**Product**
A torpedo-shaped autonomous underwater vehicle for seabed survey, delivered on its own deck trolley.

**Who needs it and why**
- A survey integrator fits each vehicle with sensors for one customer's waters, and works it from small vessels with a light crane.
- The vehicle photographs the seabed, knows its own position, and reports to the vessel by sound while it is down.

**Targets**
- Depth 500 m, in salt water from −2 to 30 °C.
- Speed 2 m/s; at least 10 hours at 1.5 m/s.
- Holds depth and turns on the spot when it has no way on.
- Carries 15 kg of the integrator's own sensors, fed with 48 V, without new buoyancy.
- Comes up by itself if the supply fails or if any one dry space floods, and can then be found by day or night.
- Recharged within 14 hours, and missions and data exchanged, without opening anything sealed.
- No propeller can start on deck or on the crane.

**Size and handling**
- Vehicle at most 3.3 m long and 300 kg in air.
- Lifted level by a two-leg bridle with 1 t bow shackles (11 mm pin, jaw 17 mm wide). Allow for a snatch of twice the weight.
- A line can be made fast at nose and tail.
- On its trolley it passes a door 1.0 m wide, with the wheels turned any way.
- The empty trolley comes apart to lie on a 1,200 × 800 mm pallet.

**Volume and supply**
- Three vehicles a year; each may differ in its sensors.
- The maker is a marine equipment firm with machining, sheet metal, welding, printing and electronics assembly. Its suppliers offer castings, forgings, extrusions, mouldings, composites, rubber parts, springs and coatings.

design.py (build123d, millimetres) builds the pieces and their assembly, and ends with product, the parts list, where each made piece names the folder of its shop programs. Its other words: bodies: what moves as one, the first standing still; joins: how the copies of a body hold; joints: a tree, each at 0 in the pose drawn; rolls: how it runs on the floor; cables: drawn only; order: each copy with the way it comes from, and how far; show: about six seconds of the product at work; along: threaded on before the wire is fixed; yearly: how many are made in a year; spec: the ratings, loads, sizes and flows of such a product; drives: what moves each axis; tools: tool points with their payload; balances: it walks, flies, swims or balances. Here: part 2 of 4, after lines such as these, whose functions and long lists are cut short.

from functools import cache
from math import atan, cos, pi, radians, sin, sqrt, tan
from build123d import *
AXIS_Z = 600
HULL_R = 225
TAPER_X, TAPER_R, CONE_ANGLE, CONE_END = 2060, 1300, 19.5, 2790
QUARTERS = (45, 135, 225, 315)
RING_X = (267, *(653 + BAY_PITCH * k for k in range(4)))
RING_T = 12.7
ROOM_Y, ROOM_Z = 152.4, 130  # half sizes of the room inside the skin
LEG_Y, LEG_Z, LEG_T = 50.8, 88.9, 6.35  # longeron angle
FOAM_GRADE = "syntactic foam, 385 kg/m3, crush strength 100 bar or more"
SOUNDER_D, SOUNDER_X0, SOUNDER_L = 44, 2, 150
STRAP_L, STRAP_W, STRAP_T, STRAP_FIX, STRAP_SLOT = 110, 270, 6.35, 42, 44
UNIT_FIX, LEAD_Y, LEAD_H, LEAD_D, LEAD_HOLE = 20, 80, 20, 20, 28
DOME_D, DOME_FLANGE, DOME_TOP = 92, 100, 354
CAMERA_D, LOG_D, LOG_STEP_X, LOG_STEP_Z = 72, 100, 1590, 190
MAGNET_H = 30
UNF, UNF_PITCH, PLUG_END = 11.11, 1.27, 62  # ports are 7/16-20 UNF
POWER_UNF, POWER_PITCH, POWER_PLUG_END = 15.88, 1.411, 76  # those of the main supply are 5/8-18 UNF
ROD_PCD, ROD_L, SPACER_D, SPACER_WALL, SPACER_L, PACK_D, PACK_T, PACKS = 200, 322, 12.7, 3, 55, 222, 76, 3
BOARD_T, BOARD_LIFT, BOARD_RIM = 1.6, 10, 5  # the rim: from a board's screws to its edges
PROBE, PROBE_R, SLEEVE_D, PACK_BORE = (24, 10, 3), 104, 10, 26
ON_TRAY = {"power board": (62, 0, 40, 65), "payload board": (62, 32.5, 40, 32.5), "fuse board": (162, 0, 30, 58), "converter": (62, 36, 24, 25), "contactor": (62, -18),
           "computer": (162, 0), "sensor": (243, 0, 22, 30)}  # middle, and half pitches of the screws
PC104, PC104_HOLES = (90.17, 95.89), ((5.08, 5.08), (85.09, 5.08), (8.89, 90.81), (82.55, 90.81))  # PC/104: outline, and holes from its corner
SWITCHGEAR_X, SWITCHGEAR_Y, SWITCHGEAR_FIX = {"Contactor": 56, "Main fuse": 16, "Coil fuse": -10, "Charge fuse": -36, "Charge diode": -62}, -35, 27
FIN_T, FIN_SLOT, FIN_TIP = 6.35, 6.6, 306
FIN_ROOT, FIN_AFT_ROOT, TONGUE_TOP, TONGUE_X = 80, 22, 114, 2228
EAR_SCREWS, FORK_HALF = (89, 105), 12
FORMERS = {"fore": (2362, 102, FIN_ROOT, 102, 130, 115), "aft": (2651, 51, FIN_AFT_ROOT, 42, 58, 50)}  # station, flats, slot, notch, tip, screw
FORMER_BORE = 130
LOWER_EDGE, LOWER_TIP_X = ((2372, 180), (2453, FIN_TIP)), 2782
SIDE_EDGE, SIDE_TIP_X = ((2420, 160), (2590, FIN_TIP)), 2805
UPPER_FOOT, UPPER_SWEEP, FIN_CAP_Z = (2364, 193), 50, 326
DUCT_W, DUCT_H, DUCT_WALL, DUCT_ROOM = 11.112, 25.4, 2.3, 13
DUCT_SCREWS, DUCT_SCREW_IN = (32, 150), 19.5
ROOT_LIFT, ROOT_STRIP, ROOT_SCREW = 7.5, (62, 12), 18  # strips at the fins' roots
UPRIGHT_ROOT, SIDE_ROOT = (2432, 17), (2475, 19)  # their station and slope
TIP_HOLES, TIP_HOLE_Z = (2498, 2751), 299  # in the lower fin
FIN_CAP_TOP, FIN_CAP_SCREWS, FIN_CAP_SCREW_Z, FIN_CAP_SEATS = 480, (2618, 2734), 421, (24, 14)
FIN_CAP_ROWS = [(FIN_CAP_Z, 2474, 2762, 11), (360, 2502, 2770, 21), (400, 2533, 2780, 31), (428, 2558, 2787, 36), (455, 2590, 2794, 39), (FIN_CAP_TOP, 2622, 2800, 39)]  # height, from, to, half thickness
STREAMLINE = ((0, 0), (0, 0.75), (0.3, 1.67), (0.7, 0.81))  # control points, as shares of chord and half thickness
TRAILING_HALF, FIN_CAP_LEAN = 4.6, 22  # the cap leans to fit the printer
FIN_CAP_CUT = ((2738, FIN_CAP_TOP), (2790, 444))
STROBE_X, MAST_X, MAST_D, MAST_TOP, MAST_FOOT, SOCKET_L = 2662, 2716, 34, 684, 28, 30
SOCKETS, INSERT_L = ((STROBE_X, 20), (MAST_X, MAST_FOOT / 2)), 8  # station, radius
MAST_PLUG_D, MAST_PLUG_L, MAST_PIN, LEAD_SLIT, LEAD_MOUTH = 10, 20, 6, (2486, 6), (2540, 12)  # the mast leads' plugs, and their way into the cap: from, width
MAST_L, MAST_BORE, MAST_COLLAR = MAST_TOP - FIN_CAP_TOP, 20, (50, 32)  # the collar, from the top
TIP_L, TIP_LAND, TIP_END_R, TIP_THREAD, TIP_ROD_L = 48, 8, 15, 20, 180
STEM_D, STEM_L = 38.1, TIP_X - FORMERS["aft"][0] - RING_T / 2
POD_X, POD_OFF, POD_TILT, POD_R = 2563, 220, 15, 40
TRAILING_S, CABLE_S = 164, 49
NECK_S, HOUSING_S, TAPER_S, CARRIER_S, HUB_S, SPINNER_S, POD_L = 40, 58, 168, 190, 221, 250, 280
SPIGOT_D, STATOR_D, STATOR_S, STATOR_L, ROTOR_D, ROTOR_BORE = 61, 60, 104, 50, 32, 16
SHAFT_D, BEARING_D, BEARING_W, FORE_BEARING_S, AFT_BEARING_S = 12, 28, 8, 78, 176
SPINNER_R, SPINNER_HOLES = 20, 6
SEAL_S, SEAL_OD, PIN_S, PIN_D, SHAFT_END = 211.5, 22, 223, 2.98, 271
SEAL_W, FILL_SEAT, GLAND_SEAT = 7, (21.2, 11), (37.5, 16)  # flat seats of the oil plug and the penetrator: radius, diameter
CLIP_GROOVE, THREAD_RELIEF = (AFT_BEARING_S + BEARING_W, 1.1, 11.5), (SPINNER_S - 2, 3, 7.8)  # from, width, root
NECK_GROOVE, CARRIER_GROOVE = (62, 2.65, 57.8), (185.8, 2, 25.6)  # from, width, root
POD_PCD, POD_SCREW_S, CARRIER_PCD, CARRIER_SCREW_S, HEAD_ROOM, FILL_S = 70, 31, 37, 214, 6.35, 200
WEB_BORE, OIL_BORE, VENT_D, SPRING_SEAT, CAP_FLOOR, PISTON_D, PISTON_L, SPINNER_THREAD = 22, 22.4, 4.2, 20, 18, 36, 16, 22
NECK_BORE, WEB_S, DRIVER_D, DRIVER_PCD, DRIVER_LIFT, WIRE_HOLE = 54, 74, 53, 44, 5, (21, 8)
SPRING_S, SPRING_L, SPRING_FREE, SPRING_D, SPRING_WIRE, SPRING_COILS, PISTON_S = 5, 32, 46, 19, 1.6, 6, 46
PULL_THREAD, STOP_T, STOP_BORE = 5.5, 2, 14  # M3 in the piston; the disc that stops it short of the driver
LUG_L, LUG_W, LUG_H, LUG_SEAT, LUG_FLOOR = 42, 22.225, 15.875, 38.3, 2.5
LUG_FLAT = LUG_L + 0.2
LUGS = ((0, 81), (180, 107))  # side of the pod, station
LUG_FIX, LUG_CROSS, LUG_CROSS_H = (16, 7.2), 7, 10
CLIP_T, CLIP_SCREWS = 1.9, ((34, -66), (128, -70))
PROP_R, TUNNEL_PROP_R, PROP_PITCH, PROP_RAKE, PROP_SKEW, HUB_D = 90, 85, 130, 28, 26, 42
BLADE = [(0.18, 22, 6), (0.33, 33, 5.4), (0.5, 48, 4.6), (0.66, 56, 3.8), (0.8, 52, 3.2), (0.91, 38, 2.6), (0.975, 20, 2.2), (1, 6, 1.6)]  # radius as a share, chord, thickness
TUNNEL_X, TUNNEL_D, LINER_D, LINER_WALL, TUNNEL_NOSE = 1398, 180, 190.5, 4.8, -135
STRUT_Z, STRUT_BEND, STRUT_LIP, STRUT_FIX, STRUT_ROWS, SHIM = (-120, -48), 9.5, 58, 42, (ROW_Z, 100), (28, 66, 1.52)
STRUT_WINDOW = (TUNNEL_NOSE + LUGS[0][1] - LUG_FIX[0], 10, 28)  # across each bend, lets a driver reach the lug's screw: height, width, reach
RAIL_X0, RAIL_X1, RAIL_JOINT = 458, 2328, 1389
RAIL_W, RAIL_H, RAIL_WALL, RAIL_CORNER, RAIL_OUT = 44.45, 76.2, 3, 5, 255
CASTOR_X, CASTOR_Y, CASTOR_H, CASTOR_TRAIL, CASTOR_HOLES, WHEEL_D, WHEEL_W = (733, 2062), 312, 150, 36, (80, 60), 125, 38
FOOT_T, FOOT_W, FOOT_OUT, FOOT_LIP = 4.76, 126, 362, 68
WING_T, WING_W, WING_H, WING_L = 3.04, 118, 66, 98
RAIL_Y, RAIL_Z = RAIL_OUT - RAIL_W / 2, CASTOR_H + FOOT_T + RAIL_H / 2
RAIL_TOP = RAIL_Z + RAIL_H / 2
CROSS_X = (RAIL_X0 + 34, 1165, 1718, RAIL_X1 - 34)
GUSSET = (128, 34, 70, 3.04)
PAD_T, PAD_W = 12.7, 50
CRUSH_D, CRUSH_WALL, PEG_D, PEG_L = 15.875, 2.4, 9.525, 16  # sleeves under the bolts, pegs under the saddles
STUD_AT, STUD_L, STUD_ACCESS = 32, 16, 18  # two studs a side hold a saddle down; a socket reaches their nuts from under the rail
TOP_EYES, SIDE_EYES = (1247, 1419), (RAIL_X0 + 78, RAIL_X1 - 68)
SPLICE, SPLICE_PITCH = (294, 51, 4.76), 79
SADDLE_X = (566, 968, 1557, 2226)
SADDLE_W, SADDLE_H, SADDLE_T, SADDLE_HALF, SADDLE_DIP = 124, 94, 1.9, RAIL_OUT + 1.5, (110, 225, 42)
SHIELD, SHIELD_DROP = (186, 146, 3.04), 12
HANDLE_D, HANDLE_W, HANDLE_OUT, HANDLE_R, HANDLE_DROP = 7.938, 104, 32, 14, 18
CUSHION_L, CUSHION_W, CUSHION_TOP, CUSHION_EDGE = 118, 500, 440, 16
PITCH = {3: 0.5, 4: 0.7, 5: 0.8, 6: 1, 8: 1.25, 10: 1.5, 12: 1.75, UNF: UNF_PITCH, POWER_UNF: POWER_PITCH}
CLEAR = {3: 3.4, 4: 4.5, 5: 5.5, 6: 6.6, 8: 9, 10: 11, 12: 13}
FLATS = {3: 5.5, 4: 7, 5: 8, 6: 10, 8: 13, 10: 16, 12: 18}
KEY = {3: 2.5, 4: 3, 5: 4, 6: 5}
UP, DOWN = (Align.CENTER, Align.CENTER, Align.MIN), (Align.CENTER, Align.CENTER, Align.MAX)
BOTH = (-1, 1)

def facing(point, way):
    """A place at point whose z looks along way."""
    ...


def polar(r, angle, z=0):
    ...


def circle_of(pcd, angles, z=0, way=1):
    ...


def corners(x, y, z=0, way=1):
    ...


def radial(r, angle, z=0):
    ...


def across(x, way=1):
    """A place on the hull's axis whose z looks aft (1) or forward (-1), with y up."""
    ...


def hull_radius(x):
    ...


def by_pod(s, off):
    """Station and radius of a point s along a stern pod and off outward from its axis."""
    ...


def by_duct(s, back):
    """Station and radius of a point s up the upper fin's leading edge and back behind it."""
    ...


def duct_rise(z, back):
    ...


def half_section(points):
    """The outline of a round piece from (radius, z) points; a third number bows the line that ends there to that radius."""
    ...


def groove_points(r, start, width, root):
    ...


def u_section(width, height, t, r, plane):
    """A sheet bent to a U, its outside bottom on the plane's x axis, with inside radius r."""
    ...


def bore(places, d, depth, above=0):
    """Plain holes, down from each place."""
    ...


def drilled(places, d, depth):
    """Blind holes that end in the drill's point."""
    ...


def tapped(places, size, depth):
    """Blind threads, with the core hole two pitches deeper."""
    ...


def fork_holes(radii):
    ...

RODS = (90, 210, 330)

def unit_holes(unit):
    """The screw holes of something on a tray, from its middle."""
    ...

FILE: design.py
# ---------------------------------------------------------------- tail. A fin's x is the station less the stern ring's, its y the radius
def former(flats, slot, notch, tip, screw, centre):
    wing = flats * sqrt(2) - notch
    with BuildPart() as plate:
        with BuildSketch():
            for turn in (0, 90):
                Rectangle(2 * tip, 2 * FORK_HALF, rotation=turn)
            Polygon(*[Vector(notch, i * wing).rotate(Axis.Z, a) for a in (0, 90, 180, 270) for i in BOTH], align=None)
            with PolarLocations(slot, 4):
                Rectangle(tip, FIN_SLOT, align=(Align.MIN, Align.CENTER), mode=Mode.SUBTRACT)
            Circle(centre / 2, mode=Mode.SUBTRACT)
        extrude(amount=RING_T / 2, both=True)
        fork_holes([screw])
        tapped([radial(flats, a) for a in QUARTERS], 6, 12)
    return plate.part


def make_fore_former():
    return former(*FORMERS["fore"][1:], FORMER_BORE)


def make_aft_former():
    return former(*FORMERS["aft"][1:], CLEAR[10])


def lug_crossings():
    """Along and outward from a pod's axis, where its lugs' screws cross the fin."""
    return [(s + i * LUG_CROSS, (LUG_SEAT + LUG_CROSS_H) * (1 if side else -1)) for side, s in LUGS for i in BOTH]


def fin(outer, strip):
    """The part that all fins share: root, pod bay and cable way; outer runs from the leading edge's foot round to the pod."""
    root, bay = FIN_AFT_ROOT + 0.2, POD_R + 1
    heel = (root - by_pod(TRAILING_S, 0)[1]) / cos(radians(POD_TILT))
    inner = [by_pod(TRAILING_S, bay), by_pod(TRAILING_S, heel), (2520, root), (2400, FIN_ROOT + 0.2), (TONGUE_X, FIN_ROOT + 0.2), (TONGUE_X, TONGUE_TOP)]
    with BuildPart() as plate:
        with BuildSketch(Pos(-RING_X[4], 0)):
            Polygon(*(outer + inner)[::-1], align=None)
            with Locations(Pos(by_pod(NECK_S + POD_L / 2, 0)) * Rot(0, 0, -POD_TILT)):
                SlotCenterToCenter(POD_L, 2 * bay, mode=Mode.SUBTRACT)
            with Locations(Pos(by_pod(CABLE_S, -90)) * Rot(0, 0, -POD_TILT)):
                Rectangle(8, 110, mode=Mode.SUBTRACT)
            with Locations(by_pod(CABLE_S - 12, -152)):
                Circle(21, mode=Mode.SUBTRACT)
        extrude(amount=FIN_T / 2, both=True)
        fin_holes([(RING_X[4], r) for r in EAR_SCREWS] + [(f[0], f[5]) for f in FORMERS.values()], 5)
        fin_holes([by_pod(*p) for p in lug_crossings()], 4)
        fin_holes([by_pod(*p) for p in CLIP_SCREWS], 3)
        bore([root_place(*strip) * p for p in root_screws(FIN_T / 2)], CLEAR[3], FIN_T)
    return plate.part


def fin_holes(points, size):
    bore([Pos(x - RING_X[4], r, FIN_T / 2) for x, r in points], CLEAR[size], FIN_T)


def root_place(x, slope):
    return Pos(x - RING_X[4], hull_radius(x) + ROOT_LIFT) * Rot(0, 0, -slope)


def root_screws(z, way=1):
    return [facing((i * ROOT_SCREW, 0, z), (0, 0, way)) for i in BOTH]


def make_root_strip():
    with BuildPart() as strip:
        with BuildSketch():
            RectangleRounded(*ROOT_STRIP, 2)
        extrude(amount=CLIP_T / 2, both=True)
        bore(root_screws(CLIP_T / 2), CLEAR[3], CLIP_T)
    return strip.part


def make_lower_fin():
    with BuildPart() as plate:
        add(fin([(2310, TONGUE_TOP), *LOWER_EDGE, (LOWER_TIP_X, FIN_TIP)], UPRIGHT_ROOT))
        fin_holes([(x, TIP_HOLE_Z) for x in TIP_HOLES], 4)
    return plate.part


def make_side_fin():
    return fin([(2310, TONGUE_TOP), (2350, 140), *SIDE_EDGE, (SIDE_TIP_X, FIN_TIP)], SIDE_ROOT)


def make_upper_fin():
    edge = [by_duct(duct_rise(z, DUCT_ROOM), DUCT_ROOM) for z in (TONGUE_TOP, FIN_CAP_Z)]
    fore, aft = FIN_CAP_SCREWS
    top = FIN_CAP_SCREW_Z + 11
    ears = [(fore - 26, FIN_CAP_Z), (fore - 11, top), (fore + 11, top), (fore + 26, 345), (aft - 26, 345), (aft - 9, top), (aft + 11, top), (aft + 15, FIN_CAP_Z)]
    corner = by_pod(TRAILING_S, (FIN_CAP_Z - by_pod(TRAILING_S, 0)[1]) / cos(radians(POD_TILT)))
    with BuildPart() as plate:
        add(fin([*edge, *ears, corner], UPRIGHT_ROOT))
        fin_holes([(x, FIN_CAP_SCREW_Z) for x in FIN_CAP_SCREWS], 5)
        fin_holes([by_duct(s, DUCT_SCREW_IN) for s in DUCT_SCREWS], 3)
    return plate.part


DUCT_ENDS = ((1.5, 90 - UPPER_SWEEP - 14), (duct_rise(FIN_CAP_Z, 0) - 0.5, 90 - UPPER_SWEEP))  # where each end cuts the channel's back, and its slant


def make_edge_duct():
    """The channel on the upper fin's leading edge: along x, its back on z = 0."""
    with BuildPart() as duct:
        with BuildSketch(Plane.XZ):
            (foot, a), (head, b) = DUCT_ENDS
            Polygon((foot, 0), (head, 0), (head + DUCT_H * tan(radians(b)), DUCT_H), (foot + DUCT_H * tan(radians(a)), DUCT_H), align=None)
        extrude(amount=DUCT_W / 2, both=True)
        with Locations((0, 0, DUCT_WALL)):
            Box(4 * head, DUCT_W - 2 * DUCT_WALL, DUCT_H, align=UP, mode=Mode.SUBTRACT)
        bore([facing((s, DUCT_W / 2, DUCT_SCREW_IN), (0, 1, 0)) for s in DUCT_SCREWS], CLEAR[3], DUCT_W)
    return duct.part


def make_cable_cover():
    """x along the pod, y outward from its axis."""
    lug, edge = LUGS[0][1], -POD_R - 1.5
    notch = -LUG_SEAT - LUG_H - 4
    with BuildPart() as cover:
        with BuildSketch():
            Polygon((26, -90), (148, -100), (148, edge), (lug + LUG_L / 2 + 1, edge), (lug + LUG_L / 2 + 1, notch), (lug - LUG_L / 2 - 1, notch), (lug - LUG_L / 2 - 1, edge), (26, edge), align=None)
        extrude(amount=CLIP_T / 2, both=True)
        bore([Pos(*p, CLIP_T / 2) for p in CLIP_SCREWS], CLEAR[3], CLIP_T)
    return cover.part


def fairing(rows, wall=0):
    """A loft through streamlined sections, each (height, from, to, half thickness), with x from the mast."""
    sections = []
    for z, x0, x1, half in rows:
        x0, x1, half = x0 - MAST_X + 3 * wall, x1 - MAST_X - 3 * wall, half - wall
        with BuildSketch(Plane.XY.offset(z - FIN_CAP_Z)) as section:
            with BuildLine():
                for side in BOTH:
                    Bezier(*[(x0 + share * (x1 - x0), side * full * half) for share, full in STREAMLINE], (x1, side * (TRAILING_HALF - wall)))
                Line(*[(x1, side * (TRAILING_HALF - wall)) for side in BOTH])
            make_face()
        sections.append(section.sketch)
    return loft(sections, mode=Mode.PRIVATE)


def make_fin_cap():
    def spot(x, y, z):
        return (x - MAST_X, y, z - FIN_CAP_Z)

    outside, inside = fairing(FIN_CAP_ROWS), fairing([(FIN_CAP_Z + 6, 2492, 2762, 12), *FIN_CAP_ROWS[1:3]], 4)
    fore, aft = FIN_CAP_SCREWS
    with BuildPart() as cap:
        add(outside)
        with BuildSketch(Plane.XZ):
            (x0, z0), (x1, z1) = FIN_CAP_CUT
            Polygon(*[spot(x, 0, z)[::2] for x, z in ((x0, z0), (2 * x1 - x0, 2 * z1 - z0), (2 * x1 - x0, z0 + 5), (x0, z0 + 5))], align=None)
        extrude(amount=50, both=True, mode=Mode.SUBTRACT)
        add(inside, mode=Mode.SUBTRACT)
        with Locations(spot((fore + aft) / 2 - 6, 0, FIN_CAP_Z)):  # slot for the fin's ears
            Box(aft - fore + 44, FIN_T + 0.6, FIN_CAP_SCREW_Z + 12 - FIN_CAP_Z, align=UP, mode=Mode.SUBTRACT)
        with Locations(Pos(*spot(by_duct(0, 8)[0], 0, by_duct(0, 8)[1])) * Rot(0, 90 - UPPER_SWEEP, 0)):  # way of the cables from the channel
            Box(11, 6, duct_rise(372, 8), align=UP, mode=Mode.SUBTRACT)
        for x, wide in (LEAD_SLIT, LEAD_MOUTH):  # the leads' plugs go up through the mouth, and the leads slide forward along the slit
            with Locations(spot(x, 0, FIN_CAP_Z)):
                Box(fore - 20 - x, wide, 12, align=(Align.MIN, Align.CENTER, Align.MIN), mode=Mode.SUBTRACT)
        for x, r in SOCKETS:
            bore([Pos(spot(x, 0, FIN_CAP_TOP))], 2 * r + 0.4, SOCKET_L + 1, 1)
            bore([Pos(spot(x, 0, FIN_CAP_TOP))], 14, FIN_CAP_TOP - 390)
            insert = facing(spot(x, r + 3, FIN_CAP_TOP - SOCKET_L / 2), (0, 1, 0))
            bore([insert], CLEAR[5], 5)
            bore([insert], 6, 0, 30)
        seats = [facing(spot(x, i * seat, FIN_CAP_SCREW_Z), (0, i, 0)) for x, seat in zip(FIN_CAP_SCREWS, FIN_CAP_SEATS) for i in BOTH]
        bore(seats, 14, 0, 30)
        bore(seats[::2], CLEAR[5], 50, 1)
    with BuildPart() as leaning:
        add(cap.part, rotation=(0, 0, FIN_CAP_LEAN))
    return leaning.part


def make_mast():
    r, top, hollow, (low, high) = MAST_D / 2, MAST_L, MAST_BORE / 2, MAST_COLLAR
    with BuildPart() as mast:
        revolve(half_section([(hollow, -SOCKET_L), (MAST_FOOT / 2 - 1, -SOCKET_L), (MAST_FOOT / 2, 1 - SOCKET_L), (MAST_FOOT / 2, 0), (r, 0), (r, top - low - 2), (r + 1.5, top - low), (r + 1.5, top - high),
                              (r - 1, top - high + 2), (r - 1, top - 10), (r - 11, top, -10), (0, top), (0, top - high + 0.6 * hollow), (hollow, top - high)]), Axis.Z)
    return mast.part


def make_tail_tip():
    base = hull_radius(CONE_END) - 0.5
    with BuildPart() as tip:
        revolve(half_section([(4.25, 0), (base, 0), (base, TIP_LAND), (TIP_END_R, TIP_L), (4.25, TIP_L)]), Axis.Z)
        bore([Pos(0, 0, TIP_L), facing((0, 0, 0), (0, 0, -1))], 10, TIP_THREAD)
    return tip.part


def make_tip_stem():
    """The tip's rod draws it tight against the aft former, so that a knock on the tail ring doesn't bend the rod."""
    with BuildPart() as stem:
        Cylinder(STEM_D / 2, STEM_L, align=DOWN)
        bore([Pos()], CLEAR[10], STEM_L)
    return stem.part


# ---------------------------------------------------------------- thrusters: z runs from a pod's nose, +x toward its cable
DRIVER_SCREWS = (60, 180, 300)
WIRE_ANGLE = 120


def make_pod_cap():
    spigot, vent = SPIGOT_D / 2 - 0.05, VENT_D / 2
    with BuildPart() as cap:
        revolve(half_section([(vent, NECK_S - sqrt(POD_R**2 - vent**2)), (POD_R, NECK_S, -POD_R), (spigot, NECK_S), (spigot, NECK_S + 1.7), (spigot - 0.3, NECK_S + 2), (23.5, NECK_S + 2), (23, NECK_S + 1.5),
                              (23, CAP_FLOOR), (SPRING_SEAT / 2, CAP_FLOOR), (SPRING_SEAT / 2, SPRING_S), (vent, SPRING_S)]), Axis.Z)  # the hole in the nose lets the sea reach the diaphragm
        bore(circle_of(POD_PCD, QUARTERS, POD_SCREW_S, -1), CLEAR[3], NECK_S - POD_SCREW_S)
        with BuildSketch():
            with PolarLocations(POD_PCD / 2 + 5, 4, QUARTERS[0]):
                SlotCenterToCenter(10, HEAD_ROOM)
        extrude(amount=POD_SCREW_S, mode=Mode.SUBTRACT)
    return cap.part


def make_pod_neck():
    spigot, end, seat = SPIGOT_D / 2 - 0.025, FORE_BEARING_S + BEARING_W, BEARING_D / 2
    with BuildPart() as neck:
        revolve(half_section([(SPIGOT_D / 2 + 0.3, NECK_S), (POD_R - 0.4, NECK_S), (POD_R, NECK_S + 0.4), (POD_R, HOUSING_S - 0.4), (POD_R - 0.4, HOUSING_S), (spigot, HOUSING_S),
                              *groove_points(spigot, *NECK_GROOVE), (spigot, end - 1), (spigot - 0.5, end), (seat + 0.5, end), (seat, end - 0.5),
                              (seat, FORE_BEARING_S - 0.5), (WEB_BORE / 2, FORE_BEARING_S - 0.5), (WEB_BORE / 2, WEB_S), (NECK_BORE / 2, WEB_S), (NECK_BORE / 2, NECK_S + 2.8), (SPIGOT_D / 2, NECK_S + 2.8), (SPIGOT_D / 2, NECK_S + 0.3)]), Axis.Z)
        bore(circle_of(POD_PCD, QUARTERS, HOUSING_S), CLEAR[3], HOUSING_S - NECK_S)
        bore(circle_of(DRIVER_PCD, DRIVER_SCREWS, end), CLEAR[3], end - WEB_S)
        bore(circle_of(2 * WIRE_HOLE[0], [WIRE_ANGLE], end), WIRE_HOLE[1] + 0.5, end - WEB_S)
        bore([radial(POD_R, 0, CABLE_S)], 10, POD_R - NECK_BORE / 2 + 2)
        bore([radial(GLAND_SEAT[0], 0, CABLE_S)], GLAND_SEAT[1], 0, 5)
    return neck.part


def lug_place(side, s):
    """On a flat of the housing: z outward, x along the pod."""
    return Rot(0, 0, side) * Plane((LUG_SEAT, 0, s), x_dir=(0, 0, 1), z_dir=(1, 0, 0)).location


def lug_screws(z):
    return corners(*LUG_FIX, z)


def make_pod_housing():
    stator, seat, land = STATOR_D / 2 + 0.04, BEARING_D / 2, FORE_BEARING_S + BEARING_W + 2  # the stator is bonded in, with 0.08 of play
    with BuildPart() as housing:
        revolve(half_section([(SPIGOT_D / 2 + 0.5, HOUSING_S), (POD_R - 0.4, HOUSING_S), (POD_R, HOUSING_S + 0.4), (POD_R, TAPER_S), (28, CARRIER_S, -30), (seat + 0.4, CARRIER_S), (seat, CARRIER_S - 1),
                              (seat, AFT_BEARING_S), (WEB_BORE / 2, AFT_BEARING_S), (WEB_BORE / 2, TAPER_S), (28, TAPER_S), (28, STATOR_S + STATOR_L), (stator, STATOR_S + STATOR_L),
                              (stator, land + 1.5), (SPIGOT_D / 2, land), (SPIGOT_D / 2, HOUSING_S + 1.5)]), Axis.Z)
        tapped(circle_of(POD_PCD, QUARTERS, HOUSING_S, -1), 3, 9)
        tapped(circle_of(CARRIER_PCD, QUARTERS, CARRIER_S), 3, 7)
        for lug in LUGS:
            with Locations(lug_place(*lug)):
                Box(LUG_FLAT, POD_R, 5, align=UP, mode=Mode.SUBTRACT)
            tapped([lug_place(*lug) * p for p in lug_screws(0)], 3, 5)
    return housing.part


def make_seal_carrier():
    """The lip seal goes in from the oil's side, so the oil's pressure holds it on its shoulder."""
    nose, spigot, end = AFT_BEARING_S + BEARING_W, BEARING_D / 2 - 0.03, HUB_S - 1
    seat = SEAL_OD / 2
    with BuildPart() as carrier:
        revolve(half_section([(OIL_BORE / 2, nose), (spigot - 0.4, nose), (spigot, nose + 0.4), *groove_points(spigot, *CARRIER_GROOVE), (spigot, CARRIER_S), (25.4, CARRIER_S),
                              (23.5, end), (8.5, end), (8.5, SEAL_S + SEAL_W), (seat, SEAL_S + SEAL_W), (seat, SEAL_S - 1), (OIL_BORE / 2, SEAL_S - 2)]), Axis.Z)
        seats = circle_of(CARRIER_PCD, QUARTERS, CARRIER_SCREW_S)
        bore(seats, CLEAR[3], CARRIER_SCREW_S - CARRIER_S)
        bore(seats, HEAD_ROOM, 0, 10)
        bore([radial(FILL_SEAT[0], 180, FILL_S)], 5, 13)
        bore([radial(FILL_SEAT[0], 180, FILL_S)], FILL_SEAT[1], 0, 5)
    return carrier.part


JOURNAL_D, TRACK_D = SHAFT_D + 0.01, SHAFT_D - 0.05  # the bearings sit m5; seal and propeller slide on
SHAFT_LANDS = ((JOURNAL_D, FORE_BEARING_S, FORE_BEARING_S + BEARING_W), (JOURNAL_D, AFT_BEARING_S, CLIP_GROOVE[0]), (TRACK_D, sum(CLIP_GROOVE[:2]), THREAD_RELIEF[0]))  # ground: diameter, from, to


def make_pod_shaft(stock=0.0):
    """stock: what is left on the lands for grinding."""
    r, rotor, free = JOURNAL_D / 2 + stock, ROTOR_BORE / 2 - 0.025, TRACK_D / 2 + stock  # the rotor is bonded on, with 0.05 of play
    fore, collar, neck = FORE_BEARING_S + BEARING_W, STATOR_S + STATOR_L, THREAD_RELIEF[0]
    with BuildPart() as shaft:
        revolve(half_section([(0, FORE_BEARING_S), (JOURNAL_D / 2 - 0.5, FORE_BEARING_S), (r, FORE_BEARING_S + 0.5), (r, fore), (7.8, fore), (7.8, STATOR_S - 1), (rotor, STATOR_S), (rotor, collar), (9.25, collar),
                              (9.25, collar + 10), (8, collar + 12), (8, AFT_BEARING_S), (r, AFT_BEARING_S), (r, CLIP_GROOVE[0]), *groove_points(free, *CLIP_GROOVE)[1:], (free, neck - 2), (TRACK_D / 2 - 0.6, neck),
                              *groove_points(5, *THREAD_RELIEF)[1:], (5, SHAFT_END - 1), (4, SHAFT_END), (0, SHAFT_END)]), Axis.Z)
        bore([radial(r, 90, PIN_S)], PIN_D, SHAFT_D + 1)
    return shaft.part


def make_pod_piston():
    """While the pod is filled, an M3 rod through the cap's nose holds it back in the place drawn."""
    r, skirt = PISTON_D / 2, PISTON_S - PISTON_L
    with BuildPart() as piston:
        revolve(half_section([(0, PISTON_S), (r - 1, PISTON_S), (r, PISTON_S - 1), (r, skirt), (SPRING_SEAT / 2, skirt), (SPRING_SEAT / 2, SPRING_S + SPRING_L), (0, SPRING_S + SPRING_L)]), Axis.Z)
        tapped([facing((0, 0, SPRING_S + SPRING_L), (0, 0, -1))], 3, PULL_THREAD)
    return piston.part


def make_piston_stop():
    """It goes on the driver's posts once the motor is wired, with screws of its own. It leaves the piston 8.8 of travel, 11 ml of oil, where the spring still gives 0.07 bar."""
    with BuildPart() as disc:
        with BuildSketch():
            Circle(DRIVER_D / 2)
            Circle(STOP_BORE / 2, mode=Mode.SUBTRACT)
            with Locations((DRIVER_D / 2, 0)):
                SlotOverall(14, 9, mode=Mode.SUBTRACT)  # way of the penetrator's lead
        extrude(amount=STOP_T)
        bore(circle_of(DRIVER_PCD, DRIVER_SCREWS, STOP_T), CLEAR[3], STOP_T)
    return disc.part


def make_pod_spring():
    with BuildPart() as spring:
        Cylinder(SPRING_D / 2, SPRING_L, align=UP)
        Cylinder(SPRING_D / 2 - SPRING_WIRE, SPRING_L, align=UP, mode=Mode.SUBTRACT)
    return spring.part


def make_pod_lug():
    with BuildPart() as lug:
        Box(LUG_L, LUG_W, LUG_H, align=UP)
        with Locations((0, 0, LUG_FLOOR)):
            Box(LUG_L, FIN_SLOT, LUG_H, align=UP, mode=Mode.SUBTRACT)
        bore(lug_screws(LUG_H), CLEAR[3], LUG_H)
        entries = [facing((i * LUG_CROSS, -LUG_W / 2, LUG_CROSS_H), (0, -1, 0)) for i in BOTH]
        bore(entries, CLEAR[4], LUG_W / 2)
        bore(entries, 4, LUG_W)
    return lug.part


def make_driver_board():
    with BuildPart() as board:
        with BuildSketch():
            Circle(DRIVER_D / 2)
            with Locations(polar(DRIVER_D / 2, -WIRE_ANGLE)):
                SlotOverall(20, 8, rotation=-WIRE_ANGLE, mode=Mode.SUBTRACT)  # way of the motor's leads
        extrude(amount=BOARD_T)
        bore(circle_of(DRIVER_PCD, DRIVER_SCREWS, BOARD_T), 3.2, BOARD_T)
    return board.part


def propeller(radius, hand):
    """Three raked and skewed blades of one pitch on a hub from z = 0; the slot in its face takes the drive pin."""
    length, sections = SPINNER_S - HUB_S, []
    for share, chord, thick in BLADE:
        r = share * radius
        slope, back = atan(PROP_PITCH / (2 * pi * r)), ((share - BLADE[0][0]) / (1 - BLADE[0][0])) ** 2
        plane = Plane((r, 0, length / 2 + PROP_RAKE * back), x_dir=(0, cos(slope), sin(slope)), z_dir=(1, 0, 0))
        with BuildSketch(Rot(0, 0, PROP_SKEW * back) * plane.location) as section:
            with BuildLine():
                for start in (90, 270):
                    EllipticalCenterArc((0, 0), chord / 2, thick / 2, start_angle=start, arc_size=180)
            make_face()
        sections.append(section.sketch)
    blade = loft(sections, mode=Mode.PRIVATE)
    with BuildPart() as prop:
        Cylinder(HUB_D / 2, length, align=UP, rotation=(0, 0, 60))
        with PolarLocations(0, 3):
            add(blade if hand > 0 else blade.mirror(Plane.XZ))
        bore([Pos(0, 0, length)], SHAFT_D, length)
        Box(3.3, 26, PIN_S + 1.5 - HUB_S, align=UP, mode=Mode.SUBTRACT)
    return prop.part


def make_right_propeller():
    return propeller(PROP_R, 1)


def make_left_propeller():
    return propeller(PROP_R, -1)


def make_tunnel_propeller():
    return propeller(TUNNEL_PROP_R, 1)


def make_spinner():
    length = POD_L - SPINNER_S
    with BuildPart() as nut:
        revolve(half_section([(0, 0), (SPINNER_R, 0), (SPINNER_R, length - SPINNER_R), (0, length, -SPINNER_R)]), Axis.Z)
        tapped([facing((0, 0, 0), (0, 0, -1))], 10, SPINNER_THREAD)
        drilled([radial(SPINNER_R, a, SPINNER_HOLES) for a in (0, 180)], 4.2, 7)  # for a pin spanner
        bore([radial(SPINNER_R, 90, SPINNER_HOLES)], 4, SPINNER_R)  # a set screw locks it for running astern
    return nut.part


STRUT_W = 2 * (ROOM_Y - LEG_T - SHIM[2])


def strut_outline():
    """The strut's web: x across the hull, y up from the axis."""
    inner, (low, high) = LINER_D / 2 - LINER_WALL - 0.5, STRUT_Z
    half = [(inner - 4, low), (inner - 30, TUNNEL_NOSE - 32)][::-1] + [(STRUT_W, low), (STRUT_W, high), (inner, high), (inner, high + 10), (POD_R + 20, TUNNEL_NOSE + 132)]
    with BuildSketch() as web:
        Polygon(*half, *[(-x, y) for x, y in half[::-1]], align=None)
        with Locations((0, TUNNEL_NOSE + NECK_S + POD_L / 2)):
            SlotCenterToCenter(POD_L, 2 * POD_R + 2, rotation=90, mode=Mode.SUBTRACT)
        with Locations((POD_R, TUNNEL_NOSE + CABLE_S)):
            SlotOverall(64, 10, mode=Mode.SUBTRACT)
    return web.sketch


def make_tunnel_strut():
    """Its web's aft face on z = 0; both ends are bent forward, to -z"""
    with BuildPart() as strut:
        extrude(u_section(STRUT_W, STRUT_LIP, FIN_T, STRUT_BEND, Plane.XZ.rotated((180, 0, 0))), HULL_R, both=True)
        extrude(strut_outline(), -STRUT_LIP, mode=Mode.INTERSECT)
        high, wide, reach = STRUT_WINDOW
        with Locations(*[(i * STRUT_W / 2, high) for i in BOTH]):
            Box(2 * reach, wide, 2 * reach, mode=Mode.SUBTRACT)
        bore([Pos(-off, TUNNEL_NOSE + s) for s, off in lug_crossings()], CLEAR[4], FIN_T)
        bore([facing((i * STRUT_W / 2, -row, -STRUT_FIX), (i, 0, 0)) for i in BOTH for row in STRUT_ROWS], 6, FIN_T)
    return strut.part


def make_strut_shim():
    """Slipped in beside each end of the strut, in the thickness that fills the gap"""
    with BuildPart() as shim:
        with BuildSketch():
            RectangleRounded(*SHIM[:2], 3)
            with GridLocations(0, STRUT_ROWS[1] - STRUT_ROWS[0], 1, 2):
                Circle(CLEAR[6] / 2, mode=Mode.SUBTRACT)
        extrude(amount=SHIM[2])
    return shim.part


LINER_L = 2 * ROOM_Z - 0.4
LINER_CABLE = (72, TUNNEL_NOSE + CABLE_S, 25)  # bearing, height, and a diameter that passes the lead's plug


def make_tunnel_liner():
    with BuildPart() as liner:
        Cylinder(LINER_D / 2, LINER_L)
        Cylinder(LINER_D / 2 - LINER_WALL, LINER_L, mode=Mode.SUBTRACT)
        with BuildSketch(Plane.XZ):
            with Locations((0, STRUT_Z[1] - LINER_L / 2)):
                SlotCenterToCenter(LINER_L, FIN_SLOT, rotation=90)
        extrude(amount=LINER_D, both=True, mode=Mode.SUBTRACT)
        bore([radial(LINER_D / 2, *LINER_CABLE[:2])], LINER_CABLE[2], LINER_WALL + 2)
    return liner.part


# ---------------------------------------------------------------- trolley
SPLICE_BOLTS = [RAIL_JOINT + SPLICE_PITCH * k for k in (-1.5, -0.5, 0.5, 1.5)]
RAILS = ((RAIL_X0, RAIL_JOINT - 0.5), (RAIL_JOINT + 0.5, RAIL_X1))
CROSS_L = 2 * (RAIL_OUT - RAIL_W)
RIVET_NUT_D = 16
RAIL_BOLTS = [[x for x in (*SPLICE_BOLTS, *CASTOR_X) if x0 < x < x1] for x0, x1 in RAILS]


def box_tube(length):
    with BuildPart() as tube:
        with BuildSketch(Plane.YZ):
            RectangleRounded(RAIL_W, RAIL_H, RAIL_CORNER)
            RectangleRounded(RAIL_W - 2 * RAIL_WALL, RAIL_H - 2 * RAIL_WALL, RAIL_CORNER - RAIL_WALL, mode=Mode.SUBTRACT)
        extrude(amount=length)
    return tube.part

def rail(half):
    x0, x1 = RAILS[half]
    with BuildPart() as tube:
        add(box_tube(x1 - x0))
        for stations, d in ((RAIL_BOLTS[half], round(CRUSH_D)), ([SIDE_EYES[half]], CLEAR[12])):
            bore([facing((x - x0, RAIL_W / 2, 0), (0, 1, 0)) for x in stations], d, RAIL_W)
        bore([Pos(TOP_EYES[half] - x0, 0, RAIL_H / 2)], RIVET_NUT_D, RAIL_WALL)
        bore([Pos(x - x0, 0, RAIL_H / 2) for x in SADDLE_X if x0 < x < x1], CLEAR[10], RAIL_WALL)
        studs = [x + i * STUD_AT - x0 for x in SADDLE_X if x0 < x < x1 for i in BOTH]
        bore([Pos(x, 0, RAIL_H / 2) for x in studs], CLEAR[6] + 1, RAIL_WALL)
        bore([facing((x, 0, -RAIL_H / 2), (0, 0, -1)) for x in studs], STUD_ACCESS, RAIL_WALL)
    return tube.part


def make_front_rail():
    return rail(0)


def make_rear_rail():
    return rail(1)


def make_crush_sleeve():
    with BuildPart() as tube:
        Cylinder(CRUSH_D / 2, RAIL_W)
        Cylinder(CRUSH_D / 2 - CRUSH_WALL, RAIL_W, mode=Mode.SUBTRACT)
    return tube.part


def make_cross_member():
    with BuildPart() as tube:
        add(box_tube(CROSS_L))
        bore([facing((CROSS_L / 2, 0, -RAIL_H / 2), (0, 0, -1))], 6.6, RAIL_WALL)  # drain
    return tube.part


def make_gusset():
    wide, narrow, long, t = GUSSET
    with BuildPart() as plate:
        with BuildSketch():
            Polygon((-wide / 2, 0), (wide / 2, 0), (wide / 2, 22), (narrow / 2, long), (-narrow / 2, long), (-wide / 2, 22), align=None)
        extrude(amount=t)
    return plate.part


def eye_pad(wide, high):
    with BuildPart() as pad:
        with BuildSketch():
            RectangleRounded(wide, high, 4)
        extrude(amount=PAD_T)
        bore([Pos(0, 0, PAD_T)], 12, PAD_T)
    return pad.part


def make_side_pad():
    return eye_pad(PAD_W, PAD_W)


def make_end_pad():
    return eye_pad(RAIL_W - 2, RAIL_H - 2)


def make_splice_plate():
    with BuildPart() as plate:
        with BuildSketch():
            RectangleRounded(*SPLICE[:2], 6)
            with GridLocations(SPLICE_PITCH, 0, 4, 1):
                Circle(CLEAR[10] / 2, mode=Mode.SUBTRACT)
        extrude(amount=SPLICE[2])
    return plate.part


FOOT_IN = RAIL_OUT - RAIL_W - 0.3 - FOOT_T - CASTOR_Y  # the lip's outer face, from the castor; the bolt draws its 0.3 of play shut


def make_castor_foot():
    """Its underside on z = 0 over the castor; the lip hooks behind the rail, at -y."""
    reach = FOOT_OUT - CASTOR_Y
    with BuildPart() as foot:
        extrude(u_section(-4 * FOOT_IN, FOOT_LIP, FOOT_T, RAIL_CORNER, Plane.YZ.shift_origin((0, -FOOT_IN, 0))), FOOT_W / 2, both=True)
        split(bisect_by=Plane.XZ.offset(-reach))
        bore(corners(CASTOR_HOLES[0] / 2, CASTOR_HOLES[1] / 2, FOOT_T), CLEAR[8], FOOT_T)
        bore([facing((0, FOOT_IN, RAIL_Z - CASTOR_H), (0, -1, 0))], CLEAR[10], FOOT_T)
    return foot.part


WING_TOE, WING_KNEE = 10, 14


def make_castor_wing():
    """Its back on z = 0 against the rail, its foot on y = 0; both ends are bent out as gussets."""
    with BuildPart() as wing:
        extrude(u_section(WING_W, WING_L, WING_T, WING_T, Plane.XZ), WING_H, dir=(0, 1, 0))
        with BuildSketch(Plane.YZ):
            Polygon((WING_H, WING_KNEE), (WING_H, WING_L), (WING_TOE, WING_L), align=None)
        extrude(amount=WING_W, both=True, mode=Mode.SUBTRACT)
        bore([Pos(0, RAIL_H / 2, WING_T)], CLEAR[10], WING_T)
    return wing.part


PEGS = [Pos(0, i * RAIL_Y, SADDLE_T) for i in BOTH]
STUDS = corners(STUD_AT, RAIL_Y, SADDLE_T)


def make_saddle():
    flat, shoulder, low = SADDLE_DIP
    with BuildPart() as trough:
        extrude(u_section(SADDLE_W, SADDLE_H, SADDLE_T, SADDLE_T, Plane.XZ), SADDLE_HALF, both=True)
        with BuildSketch(Plane.YZ):
            Polygon((-flat, low), (flat, low), (shoulder, SADDLE_H), (-shoulder, SADDLE_H), align=None)
        extrude(amount=SADDLE_W, both=True, mode=Mode.SUBTRACT)
        bore(PEGS, PEG_D + 0.2, SADDLE_T)
        bore(STUDS, 6, SADDLE_T)
    return trough.part


def make_saddle_peg():
    with BuildPart() as peg:
        Cylinder(PEG_D / 2, PEG_L, align=DOWN)
    return peg.part


def make_saddle_end():
    wide, narrow, t = SHIELD
    with BuildPart() as plate:
        with BuildSketch() as outline:
            Polygon((-wide / 2, -SHIELD_DROP), (wide / 2, -SHIELD_DROP), (wide / 2, 4), (narrow / 2, SADDLE_H), (-narrow / 2, SADDLE_H), (-wide / 2, 4), align=None)
            fillet(outline.vertices(), 3)
            with Locations(*[(i * HANDLE_W / 2, SADDLE_H - HANDLE_DROP) for i in BOTH]):
                Circle(HANDLE_D / 2 + 0.1, mode=Mode.SUBTRACT)
        extrude(amount=t)
    return plate.part


def make_handle():
    with BuildPart() as handle:
        with BuildLine(Plane.XZ) as path:
            FilletPolyline(*[(i * HANDLE_W / 2, z) for i, z in ((-1, 0), (-1, HANDLE_OUT), (1, HANDLE_OUT), (1, 0))], radius=HANDLE_R)
        with BuildSketch(Pos(-HANDLE_W / 2, 0)):
            Circle(HANDLE_D / 2)
        sweep(path=path.line)
    return handle.part


CUSHION_Z = RAIL_TOP + SADDLE_T
CUSHION_SEATS = (HULL_R, round(hull_radius(SADDLE_X[3] - CUSHION_L / 4)))


def cushion(seat, top):
    with BuildPart() as block:
        Box(CUSHION_L, CUSHION_W, top - CUSHION_Z, align=UP)
        chamfer(block.edges().filter_by(Axis.X).group_by(Axis.Z)[-1], CUSHION_EDGE)
        with Locations((0, 0, AXIS_Z - CUSHION_Z)):
            Cylinder(seat, CUSHION_L, rotation=(0, 90, 0), mode=Mode.SUBTRACT)
    return block.part


def make_cushion():
    return cushion(CUSHION_SEATS[0], CUSHION_TOP)


def make_tail_cushion():
    return cushion(CUSHION_SEATS[1], CUSHION_TOP + 8)


# ---------------------------------------------------------------- bought parts
def round_part(points, tapped_holes=(), size=0, depth=0):
    with BuildPart() as part:
        revolve(half_section(points), Axis.Z)
        if tapped_holes:
            bore(tapped_holes, size, depth)
    return part.part


def sleeve(d, inner, length):
    return round_part([(inner / 2, 0), (d / 2, 0), (d / 2, length), (inner / 2, length)])


def hexagon(flats, z0, z1, mode=Mode.ADD):
    with BuildSketch(Plane.XY.offset(z0)) as section:
        RegularPolygon(flats / 2, 6, major_radius=False)
    return extrude(section.sketch, z1 - z0, mode=mode)


@cache
def make_fastener(name):
    """A standard screw, nut, pin or rod from its name."""
    norm, size = name.split()
    d, length = [*map(int, size.lstrip("M").split("x")), 0][:2]
    r, shank = d / 2, [(0, -length), (d / 2, -length), (d / 2, 0)]
    with BuildPart() as part:
        if norm == "ISO4762":
            head = {3: 2.75, 4: 3.5, 5: 4.25, 6: 5}[d]
            revolve(half_section([*shank, (head, 0), (head, 0.9 * d), (head - 0.1 * d, d), (0, d)]), Axis.Z)
            hexagon(KEY[d], 0.45 * d, d, Mode.SUBTRACT)
        elif norm == "ISO7380":
            head = {3: 2.85, 4: 3.8, 5: 4.75, 6: 5.25}[d]
            revolve(half_section([*shank, (head, 0), (head, 0.08 * d), (0.42 * d, 0.55 * d, -d), (0, 0.55 * d)]), Axis.Z)
            hexagon(0.62 * d, 0.2 * d, d, Mode.SUBTRACT)
        elif norm == "ISO10642":
            revolve(half_section([*shank[:2], (r, -0.62 * d), (1.12 * d, 0), (0, 0)]), Axis.Z)
            hexagon(0.62 * d, -0.44 * d, 0, Mode.SUBTRACT)
        elif norm in ("ISO4026", "ROD"):
            Cylinder(r, length, align=DOWN)
        elif norm in ("ISO2338", "STUD"):
            Cylinder(r, length, align=UP)
        elif norm == "ISO4017":
            Cylinder(r, length, align=DOWN)
            hexagon(FLATS[d], 0, {8: 5.3, 10: 6.4}[d])
        elif norm == "DIN315":
            Cone(10, 8, 13, align=UP)
            with BuildSketch(Plane.XZ):
                Polygon((-9, 4.6), (9, 4.6), (25, 23), (17, 26), (7, 13), (-7, 13), (-17, 26), (-25, 23), align=None)
            extrude(amount=2, both=True)
            bore([Pos(0, 0, 13)], d, 13)
        else:
            high = {3: 2.4, 4: 3.2, 5: 4.7, 6: 5.2, 8: 6.8, 10: 8.4, 12: 10.8}[d]
            hexagon(FLATS[d], 0, high)
            if norm == "ISO10511":
                Cylinder(0.47 * FLATS[d], max(d + 1, high + 0.3 * d), align=UP)
            Cylinder(r, 2 * d, align=UP, mode=Mode.SUBTRACT)
    return part.part


def make_o_ring(inner, cord):
    with BuildPart() as ring:
        Torus((inner + cord) / 2, cord / 2)
    return ring.part


EYE_BOLTS = {12: (54, 30, 30, 20.5), 10: (45, 25, 25, 17)}  # DIN 580: outside, bore, collar, shank


def make_eye_bolt(size):
    outside, inner, collar, shank = EYE_BOLTS[size]
    with BuildPart() as bolt:
        revolve(half_section([(0, -shank), (size / 2, -shank), (size / 2, 0), (collar / 2, 0), (collar / 2, 4), (collar / 2 - 4, 9), (0, 9)]), Axis.Z)
        with Locations((0, 0, outside / 2 + 0.5)):
            Torus((outside + inner) / 4, (outside - inner) / 4, rotation=(90, 0, 0))
    return bolt.part


def make_rivet_nut():
    return round_part([(6, 1.5), (10.5, 1.5), (10.5, 0), (RIVET_NUT_D / 2, 0), (RIVET_NUT_D / 2, -22), (6, -22)])


def castor_plate():
    with BuildPart() as plate:
        with BuildSketch():
            RectangleRounded(100, 82, 8)
        extrude(amount=-3)
        bore(corners(CASTOR_HOLES[0] / 2, CASTOR_HOLES[1] / 2), CLEAR[8], 3)
    return plate.part


def castor_fork(top, trail, wide):
    axle = WHEEL_D / 2 - CASTOR_H
    with BuildPart() as fork:
        with BuildSketch(Plane.XZ):
            Polygon((-wide, top), (trail - 14, axle), (trail + 14, axle), (wide, top), align=None)
            with Locations((trail, axle)):
                Circle(14)
        extrude(amount=24, both=True)
        with Locations((0, 0, top - 3)):
            Box(WHEEL_D * 2, 42, CASTOR_H, align=DOWN, mode=Mode.SUBTRACT)
        with Locations((trail, 0, axle)):
            Cylinder(6, 60, rotation=(90, 0, 0))
        for i in BOTH:
            with Locations(facing((trail, i * 24, axle), (0, i, 0))):
                Cylinder(9, 6, align=UP)
    return fork.part


def make_swivel_plate():
    with BuildPart() as plate:
        add(castor_plate())
        Cylinder(33, 11, align=DOWN)
    return plate.part


def make_swivel_fork():
    with BuildPart() as fork:
        add(castor_fork(-17, CASTOR_TRAIL, 24))
        with Locations((0, 0, -11)):
            Cylinder(35, 8, align=DOWN)
    return fork.part


def make_fixed_fork():
    with BuildPart() as fork:
        add(castor_plate())
        add(castor_fork(-3, 0, 27))
    return fork.part


def make_wheel():
    half = [(6.05, 20.5), (15, 20.5), (16, 8), (46, 8), (48, WHEEL_W / 2), (54, WHEEL_W / 2)]
    return round_part(half + [(r, -z) for r, z in half[::-1]])


def make_tyre():
    r, w = WHEEL_D / 2, WHEEL_W / 2
    return round_part([(54, -w), (r - 4, -w), (r, 4 - w, -4), (r, w - 4), (r - 4, w, -4), (54, w)])


def make_stator():
    a, b = STATOR_S, STATOR_S + STATOR_L
    return round_part([(ROTOR_D / 2 + 0.5, a), (18, a), (18, a - 8), (27, a - 8), (27, a), (STATOR_D / 2, a), (STATOR_D / 2, b), (27, b), (27, b + 8), (18, b + 8), (18, b), (ROTOR_D / 2 + 0.5, b)])


def make_diaphragm():
    rim = NECK_S + 1.8
    return round_part([(0, PISTON_S), (18, PISTON_S), (18, 34), (23, 34, -2.501), (23, rim), (30.3, rim), (30.3, rim + 1), (22.4, rim + 1), (22.4, 34), (18.6, 34, 1.901), (18.6, PISTON_S + 0.6), (0, PISTON_S + 0.6)])


def make_lip_seal():
    return round_part([(SHAFT_D / 2 - 0.1, 1), (7.5, 1), (7.5, 5), (9.5, 5), (9.5, 0), (SEAL_OD / 2 + 0.1, 0), (SEAL_OD / 2 + 0.1, SEAL_W), (6.5, SEAL_W)])  # its rubber rim is 0.2 over size


def make_circlip():
    with BuildPart() as clip:
        add(sleeve(16, 11.5, 1))
        Box(10, 1.5, 3, align=(Align.MIN, Align.CENTER, Align.CENTER), mode=Mode.SUBTRACT)
    return clip.part


def port_fitting(points, size=UNF, shank=12.7, flats=19):
    """Something that screws into a port and seals on its face."""
    with BuildPart() as fitting:
        revolve(half_section([(0, -shank), (size / 2, -shank), (size / 2, 0), *points]), Axis.Z)
        hexagon(flats, 0, 9)
    return fitting.part


def make_socket():
    return port_fitting([(7.75, 0), (7.75, 24), (0, 24)])


def make_plug():
    return round_part([(0, 24), (7.75, 24), (7.75, 10), (11, 10), (11, 38), (7.75, 40), (7.75, 52), (5.5, PLUG_END), (0, PLUG_END)])


def make_power_socket():
    return port_fitting([(12, 0), (12, 28), (0, 28)], POWER_UNF, 16, 25.4)


def make_power_plug():
    return round_part([(0, 28), (12, 28), (12, 10), (16, 10), (16, 44), (12, 47), (12, 62), (8.5, POWER_PLUG_END), (0, POWER_PLUG_END)])


def make_mast_plug():
    r = MAST_PLUG_D / 2
    return round_part([(0, -MAST_PLUG_L), (r - 2, -MAST_PLUG_L), (r, 6 - MAST_PLUG_L), (r, 0), (4, 0), (4, -MAST_PIN), (0, -MAST_PIN)])


def make_dummy_plug():
    return round_part([(0, 24), (7.75, 24), (7.75, 10), (11, 10), (11, 30), (7, 35), (0, 35)])


def strap_unit(points, gland_r):
    """A round sensor with four M5 holes in its base and a cable gland on its side."""
    with BuildPart() as unit:
        add(round_part([(0, 0), *points], corners(UNIT_FIX, UNIT_FIX, 0, -1), 5, 10))
        with Locations(radial(gland_r - 2, 90, LEAD_H)):
            Cylinder(6, 8, align=UP)
    return unit.part


UNIT_Z = ROOM_Z + STRAP_T


def make_dome():
    r, top, deck = DOME_D / 2, DOME_TOP - UNIT_Z, HULL_R - UNIT_Z
    return strap_unit([(r, 0), (r, deck - 10), (DOME_FLANGE / 2, deck - 10), (DOME_FLANGE / 2, deck + 16), (r, deck + 20), (r, top - r), (0, top, -r)], r)


def make_camera():
    r = CAMERA_D / 2
    return strap_unit([(r, 0), (r, 84), (r - 8, 84), (r - 10, 81), (0, 81)], r)


def make_doppler_log():
    high = LOG_STEP_Z - UNIT_Z
    return strap_unit([(LOG_D / 2, 0), (LOG_D / 2, high - 8), (22, high), (0, high)], LOG_D / 2)


def make_release_magnet():
    return strap_unit([(CAMERA_D / 2, 0), (CAMERA_D / 2, MAGNET_H), (0, MAGNET_H)], CAMERA_D / 2)


def tray_unit(unit, high):
    size = PC104 if unit == "computer" else [2 * (half + BOARD_RIM) for half in ON_TRAY[unit][2:]]
    with BuildPart() as case:
        with BuildSketch():
            RectangleRounded(*size, 4)
        extrude(amount=high)
        bore([facing((*at, 0), (0, 0, -1)) for at in unit_holes(unit)], 3, 7)
    return case.part


def make_key_switch():
    return port_fitting([(7, 0), (7, 26), (10, 26), (10, 33), (0, 35)])


def make_stop_post():
    with BuildPart() as post:
        hexagon(FLATS[3], 0, BOARD_LIFT)
        bore([Pos(0, 0, BOARD_LIFT)], 3, BOARD_LIFT)
    return post.part


def make_switchgear(wide, high):
    """A contactor, a fuse holder or a diode on a foot with two holes."""
    with BuildPart() as gear:
        with BuildSketch():
            RectangleRounded(wide, 2 * SWITCHGEAR_FIX + 12, 5)
        extrude(amount=4)
        Box(wide, 2 * SWITCHGEAR_FIX - 14, high, align=UP)
        bore([Pos(0, i * SWITCHGEAR_FIX, 4) for i in BOTH], CLEAR[4], 4)
    return gear.part


def make_pack():
    with BuildPart() as pack:
        Cylinder(PACK_D / 2, PACK_T, align=DOWN)
        bore([Pos()], PACK_BORE, PACK_T)  # way of the leads
        bore(circle_of(ROD_PCD, RODS), SLEEVE_D + 0.4, PACK_T)
    return pack.part


def make_leak_probe():
    with BuildPart() as probe:
        Box(*PROBE, align=DOWN)
    return probe.part


def make_sea_switch():
    with BuildPart() as switch:
        add(sleeve(40, CLEAR[6], 10))
        with Locations(*[(i * 13, 0, 9) for i in BOTH]):
            Cylinder(2, 4, align=UP)  # electrodes
    return switch.part


def push_in_grommet(hole, inner, length):
    r = hole / 2 + 0.15  # 0.3 tight
    return round_part([(inner / 2, -length), (r - 1, -length), (r, 1 - length), (r, 0), (r + 2, 0), (r + 2, 2), (inner / 2, 2)])


def make_grommet():
    return push_in_grommet(LINER_CABLE[2], 7, LINER_WALL + 2)


def make_lead_grommet():
    return push_in_grommet(LEAD_HOLE, LEAD_D + 2, 6)


def make_strobe_base():
    return round_part([(0, -SOCKET_L - MAST_PIN), (4, -SOCKET_L - MAST_PIN), (4, -SOCKET_L), (20, -SOCKET_L), (20, 0), (35, 0), (35, 7), (0, 7)])


def make_strobe_lens():
    return round_part([(0, 7), (28, 7), (28, 24), (24, 28, -4), (0, 28)])


def make_echo_sounder():
    return round_part([(0, 0), (SOUNDER_D / 2 - 1, 0), (SOUNDER_D / 2, 1), (SOUNDER_D / 2, SOUNDER_L), (0, SOUNDER_L)])


def make_antenna():
    return round_part([(0, -MAST_PIN), (4, -MAST_PIN), (4, 0), (9.9, 0), (9.9, 190), (0, 190)])


def make_penetrator():
    with BuildPart() as gland:
        add(round_part([(3, 3), (7.5, 3), (7.5, 0), (5, 0), (5, -10.5), (3, -10.5)]))
        bore(circle_of(11, (90, 270), 3), 2, 2)  # for a pin spanner
    return gland.part


# ---------------------------------------------------------------- the pieces, and where each copy stands
PIECES, PLACES = {}, {}
ALU, SHEET_ALU, STEEL, INOX, ACETAL = "aluminium 6061-T6", "aluminium 5052-H32", "mild steel S235", "stainless steel 316", "acetal (POM)"
YELLOW, GREY, BRONZE, ANODISED, PALE = "#f0c800 paint", "#7f909b paint", "#94804e paint", "#a39b7c anodised", "#cdd6d2 plastic"


def made(name, material, finish, places, **more):
    PIECES[name], PLACES[name] = {"folder": name.lower().replace(" ", "_"), "material": material, "finish": finish, **more}, list(places)


def buoyant(name, finish, places):
    made(name, "foam", finish, places, grade=FOAM_GRADE)


def bought(name, what, places, finish="stainless steel", **more):
    PIECES[name], PLACES[name] = dict(bought=what, finish=finish, **more), list(places)


def within(frames, places):
    return [frame * place for frame in frames for place in places]


def lifted(places, by):
    return [place * Pos(0, 0, by) for place in places]


def thread(d, z0, z1, male=True, pitch=None, place=Pos()):
    return {"male": male, "d": d, "pitch": pitch or PITCH[d], "from": tuple((place * Pos(0, 0, z0)).position), "to": tuple((place * Pos(0, 0, z1)).position)}


def tapped_base(unit):
    return [thread(3, 0, 7, False, place=Pos(at)) for at in unit_holes(unit)]


# Screws in tapped holes are set with anaerobic lock paste, which also keeps the sea from between steel and aluminium.
# Trolley: two welded halves, port side first
SIDES = [Pos(0, -RAIL_Y, RAIL_Z), Pos(0, RAIL_Y, RAIL_Z)]
CASTORS = [Pos(x, i * CASTOR_Y, CASTOR_H) * Rot(0, 0, 90 - 90 * i) for x in CASTOR_X for i in BOTH]
SWIVELS = [Pos(CASTOR_X[0], i * CASTOR_Y, CASTOR_H) for i in BOTH]
AXLES = [facing((x + trail, i * CASTOR_Y, WHEEL_D / 2), (0, 1, 0)) for x, trail in zip(CASTOR_X, (CASTOR_TRAIL, 0)) for i in BOTH]
SADDLES = [Pos(x, 0, RAIL_TOP) for x in SADDLE_X]
SIDE_PADS = [Plane((x, i * RAIL_OUT, RAIL_Z), x_dir=(0, 0, 1), z_dir=(0, i, 0)).location for x in SIDE_EYES for i in BOTH]
END_PADS = [Plane((x, i * RAIL_Y, RAIL_Z), x_dir=(0, 1, 0), z_dir=(way, 0, 0)).location for x, way in ((RAIL_X0, -1), (RAIL_X1, 1)) for i in BOTH]
RIVET_NUTS = [Pos(x, i * RAIL_Y, RAIL_TOP) for x in TOP_EYES for i in BOTH]
SPLICE_REACH = RAIL_W / 2 + SPLICE[2]
made("Front rail", STEEL, GREY, within(SIDES, [Pos(RAILS[0][0], 0)]))
made("Rear rail", STEEL, GREY, within(SIDES, [Pos(RAILS[1][0], 0)]))
made("Crush sleeve", STEEL, GREY, [facing((x, i * RAIL_Y, RAIL_Z), (0, i, 0)) for stations in RAIL_BOLTS for i in BOTH for x in stations])
made("Cross member", STEEL, GREY, [Pos(x, -CROSS_L / 2, RAIL_Z) * Rot(0, 0, 90) for x in CROSS_X])
made("Gusset", STEEL, GREY, [Pos(x, i * (RAIL_Y + 6), RAIL_TOP) * Rot(0, 0, 90 + 90 * i) for x in CROSS_X[1:3] for i in BOTH])
made("Side pad", STEEL, GREY, SIDE_PADS)
made("End pad", STEEL, GREY, END_PADS)
made("Splice plate", STEEL, BRONZE, within(SIDES, [Plane((RAIL_JOINT, i * RAIL_W / 2, 0), x_dir=(1, 0, 0), z_dir=(0, i, 0)).location for i in BOTH]))
bought("Splice bolt", "ISO4017 M10x70", [facing((x, i * (RAIL_Y + SPLICE_REACH), RAIL_Z), (0, i, 0)) for i in BOTH for x in SPLICE_BOLTS])
bought("Splice nut", "ISO10511 M10", [facing((x, i * (RAIL_Y - SPLICE_REACH), RAIL_Z), (0, -i, 0)) for i in BOTH for x in SPLICE_BOLTS])
bought("Rivet nut", "blind rivet nut M12", RIVET_NUTS, "zinc steel", grams=18, threads=[thread(12, 1.5, -22, False)])
bought("Eye bolt", "eye bolt DIN 580 M12", lifted(RIVET_NUTS, 1.5) + lifted(SIDE_PADS, PAD_T) + [p * Rot(0, 0, 90) for p in lifted(END_PADS, PAD_T)], "zinc steel", grams=170, threads=[thread(12, 0, -EYE_BOLTS[12][3])])
made("Castor foot", STEEL, BRONZE, CASTORS)
made("Castor wing", STEEL, BRONZE, within(CASTORS, [Plane((0, RAIL_OUT - CASTOR_Y, FOOT_T), x_dir=(-1, 0, 0), z_dir=(0, 1, 0)).location]))
bought("Bracket bolt", "ISO4017 M10x70", within(CASTORS, [facing((0, FOOT_IN, RAIL_Z - CASTOR_H), (0, -1, 0))]))
bought("Wing nut", "DIN315 M10", within(CASTORS, [Plane((0, RAIL_OUT + WING_T - CASTOR_Y, RAIL_Z - CASTOR_H), x_dir=(1, 0, 0.3), z_dir=(0, 1, 0)).location]))
bought("Castor bolt", "ISO4017 M8x20", within(CASTORS, corners(CASTOR_HOLES[0] / 2, CASTOR_HOLES[1] / 2, -3, -1)))
bought("Castor nut", "ISO10511 M8", within(CASTORS, corners(CASTOR_HOLES[0] / 2, CASTOR_HOLES[1] / 2, FOOT_T)))
SWIVEL_CASTOR, FIXED_CASTOR = "swivel castor 125 mm, 200 kg, polyurethane on nylon", "fixed castor 125 mm, 200 kg, polyurethane on nylon"
bought("Swivel plate", SWIVEL_CASTOR, SWIVELS, "zinc steel", grams=330)
bought("Swivel fork", SWIVEL_CASTOR, SWIVELS, "zinc steel", grams=420)
bought("Swivel wheel", SWIVEL_CASTOR, AXLES[:2], "white plastic", grams=240)
bought("Swivel tyre", SWIVEL_CASTOR, AXLES[:2], "#b5372b plastic", grams=130)
bought("Fixed fork", FIXED_CASTOR, CASTORS[2:], "zinc steel", grams=470)
bought("Fixed wheel", FIXED_CASTOR, AXLES[2:], "white plastic", grams=240)
bought("Fixed tyre", FIXED_CASTOR, AXLES[2:], "#b5372b plastic", grams=130)
made("Saddle", STEEL, BRONZE, SADDLES)
made("Saddle peg", STEEL, BRONZE, within(SADDLES, PEGS))
bought("Saddle stud", f"STUD M6x{STUD_L}", within(SADDLES, [p * Rot(180, 0, 0) for p in STUDS]), "zinc steel")
bought("Saddle nut", "ISO10511 M6", lifted(PLACES["Saddle stud"], SADDLE_T + RAIL_WALL))
made("Saddle end", STEEL, BRONZE, within(SADDLES, [Plane((0, i * SADDLE_HALF, 0), x_dir=(-i, 0, 0), z_dir=(0, i, 0)).location for i in BOTH]))
made("Handle", STEEL, BRONZE, within(PLACES["Saddle end"], [Pos(0, SADDLE_H - HANDLE_DROP, 0)]))
made("Cushion", "foam", "white foam", lifted(SADDLES[:3], SADDLE_T))
made("Tail cushion", "foam", "white foam", lifted(SADDLES[3:], SADDLE_T))

# Frame
RINGS = [across(x) for x in RING_X]
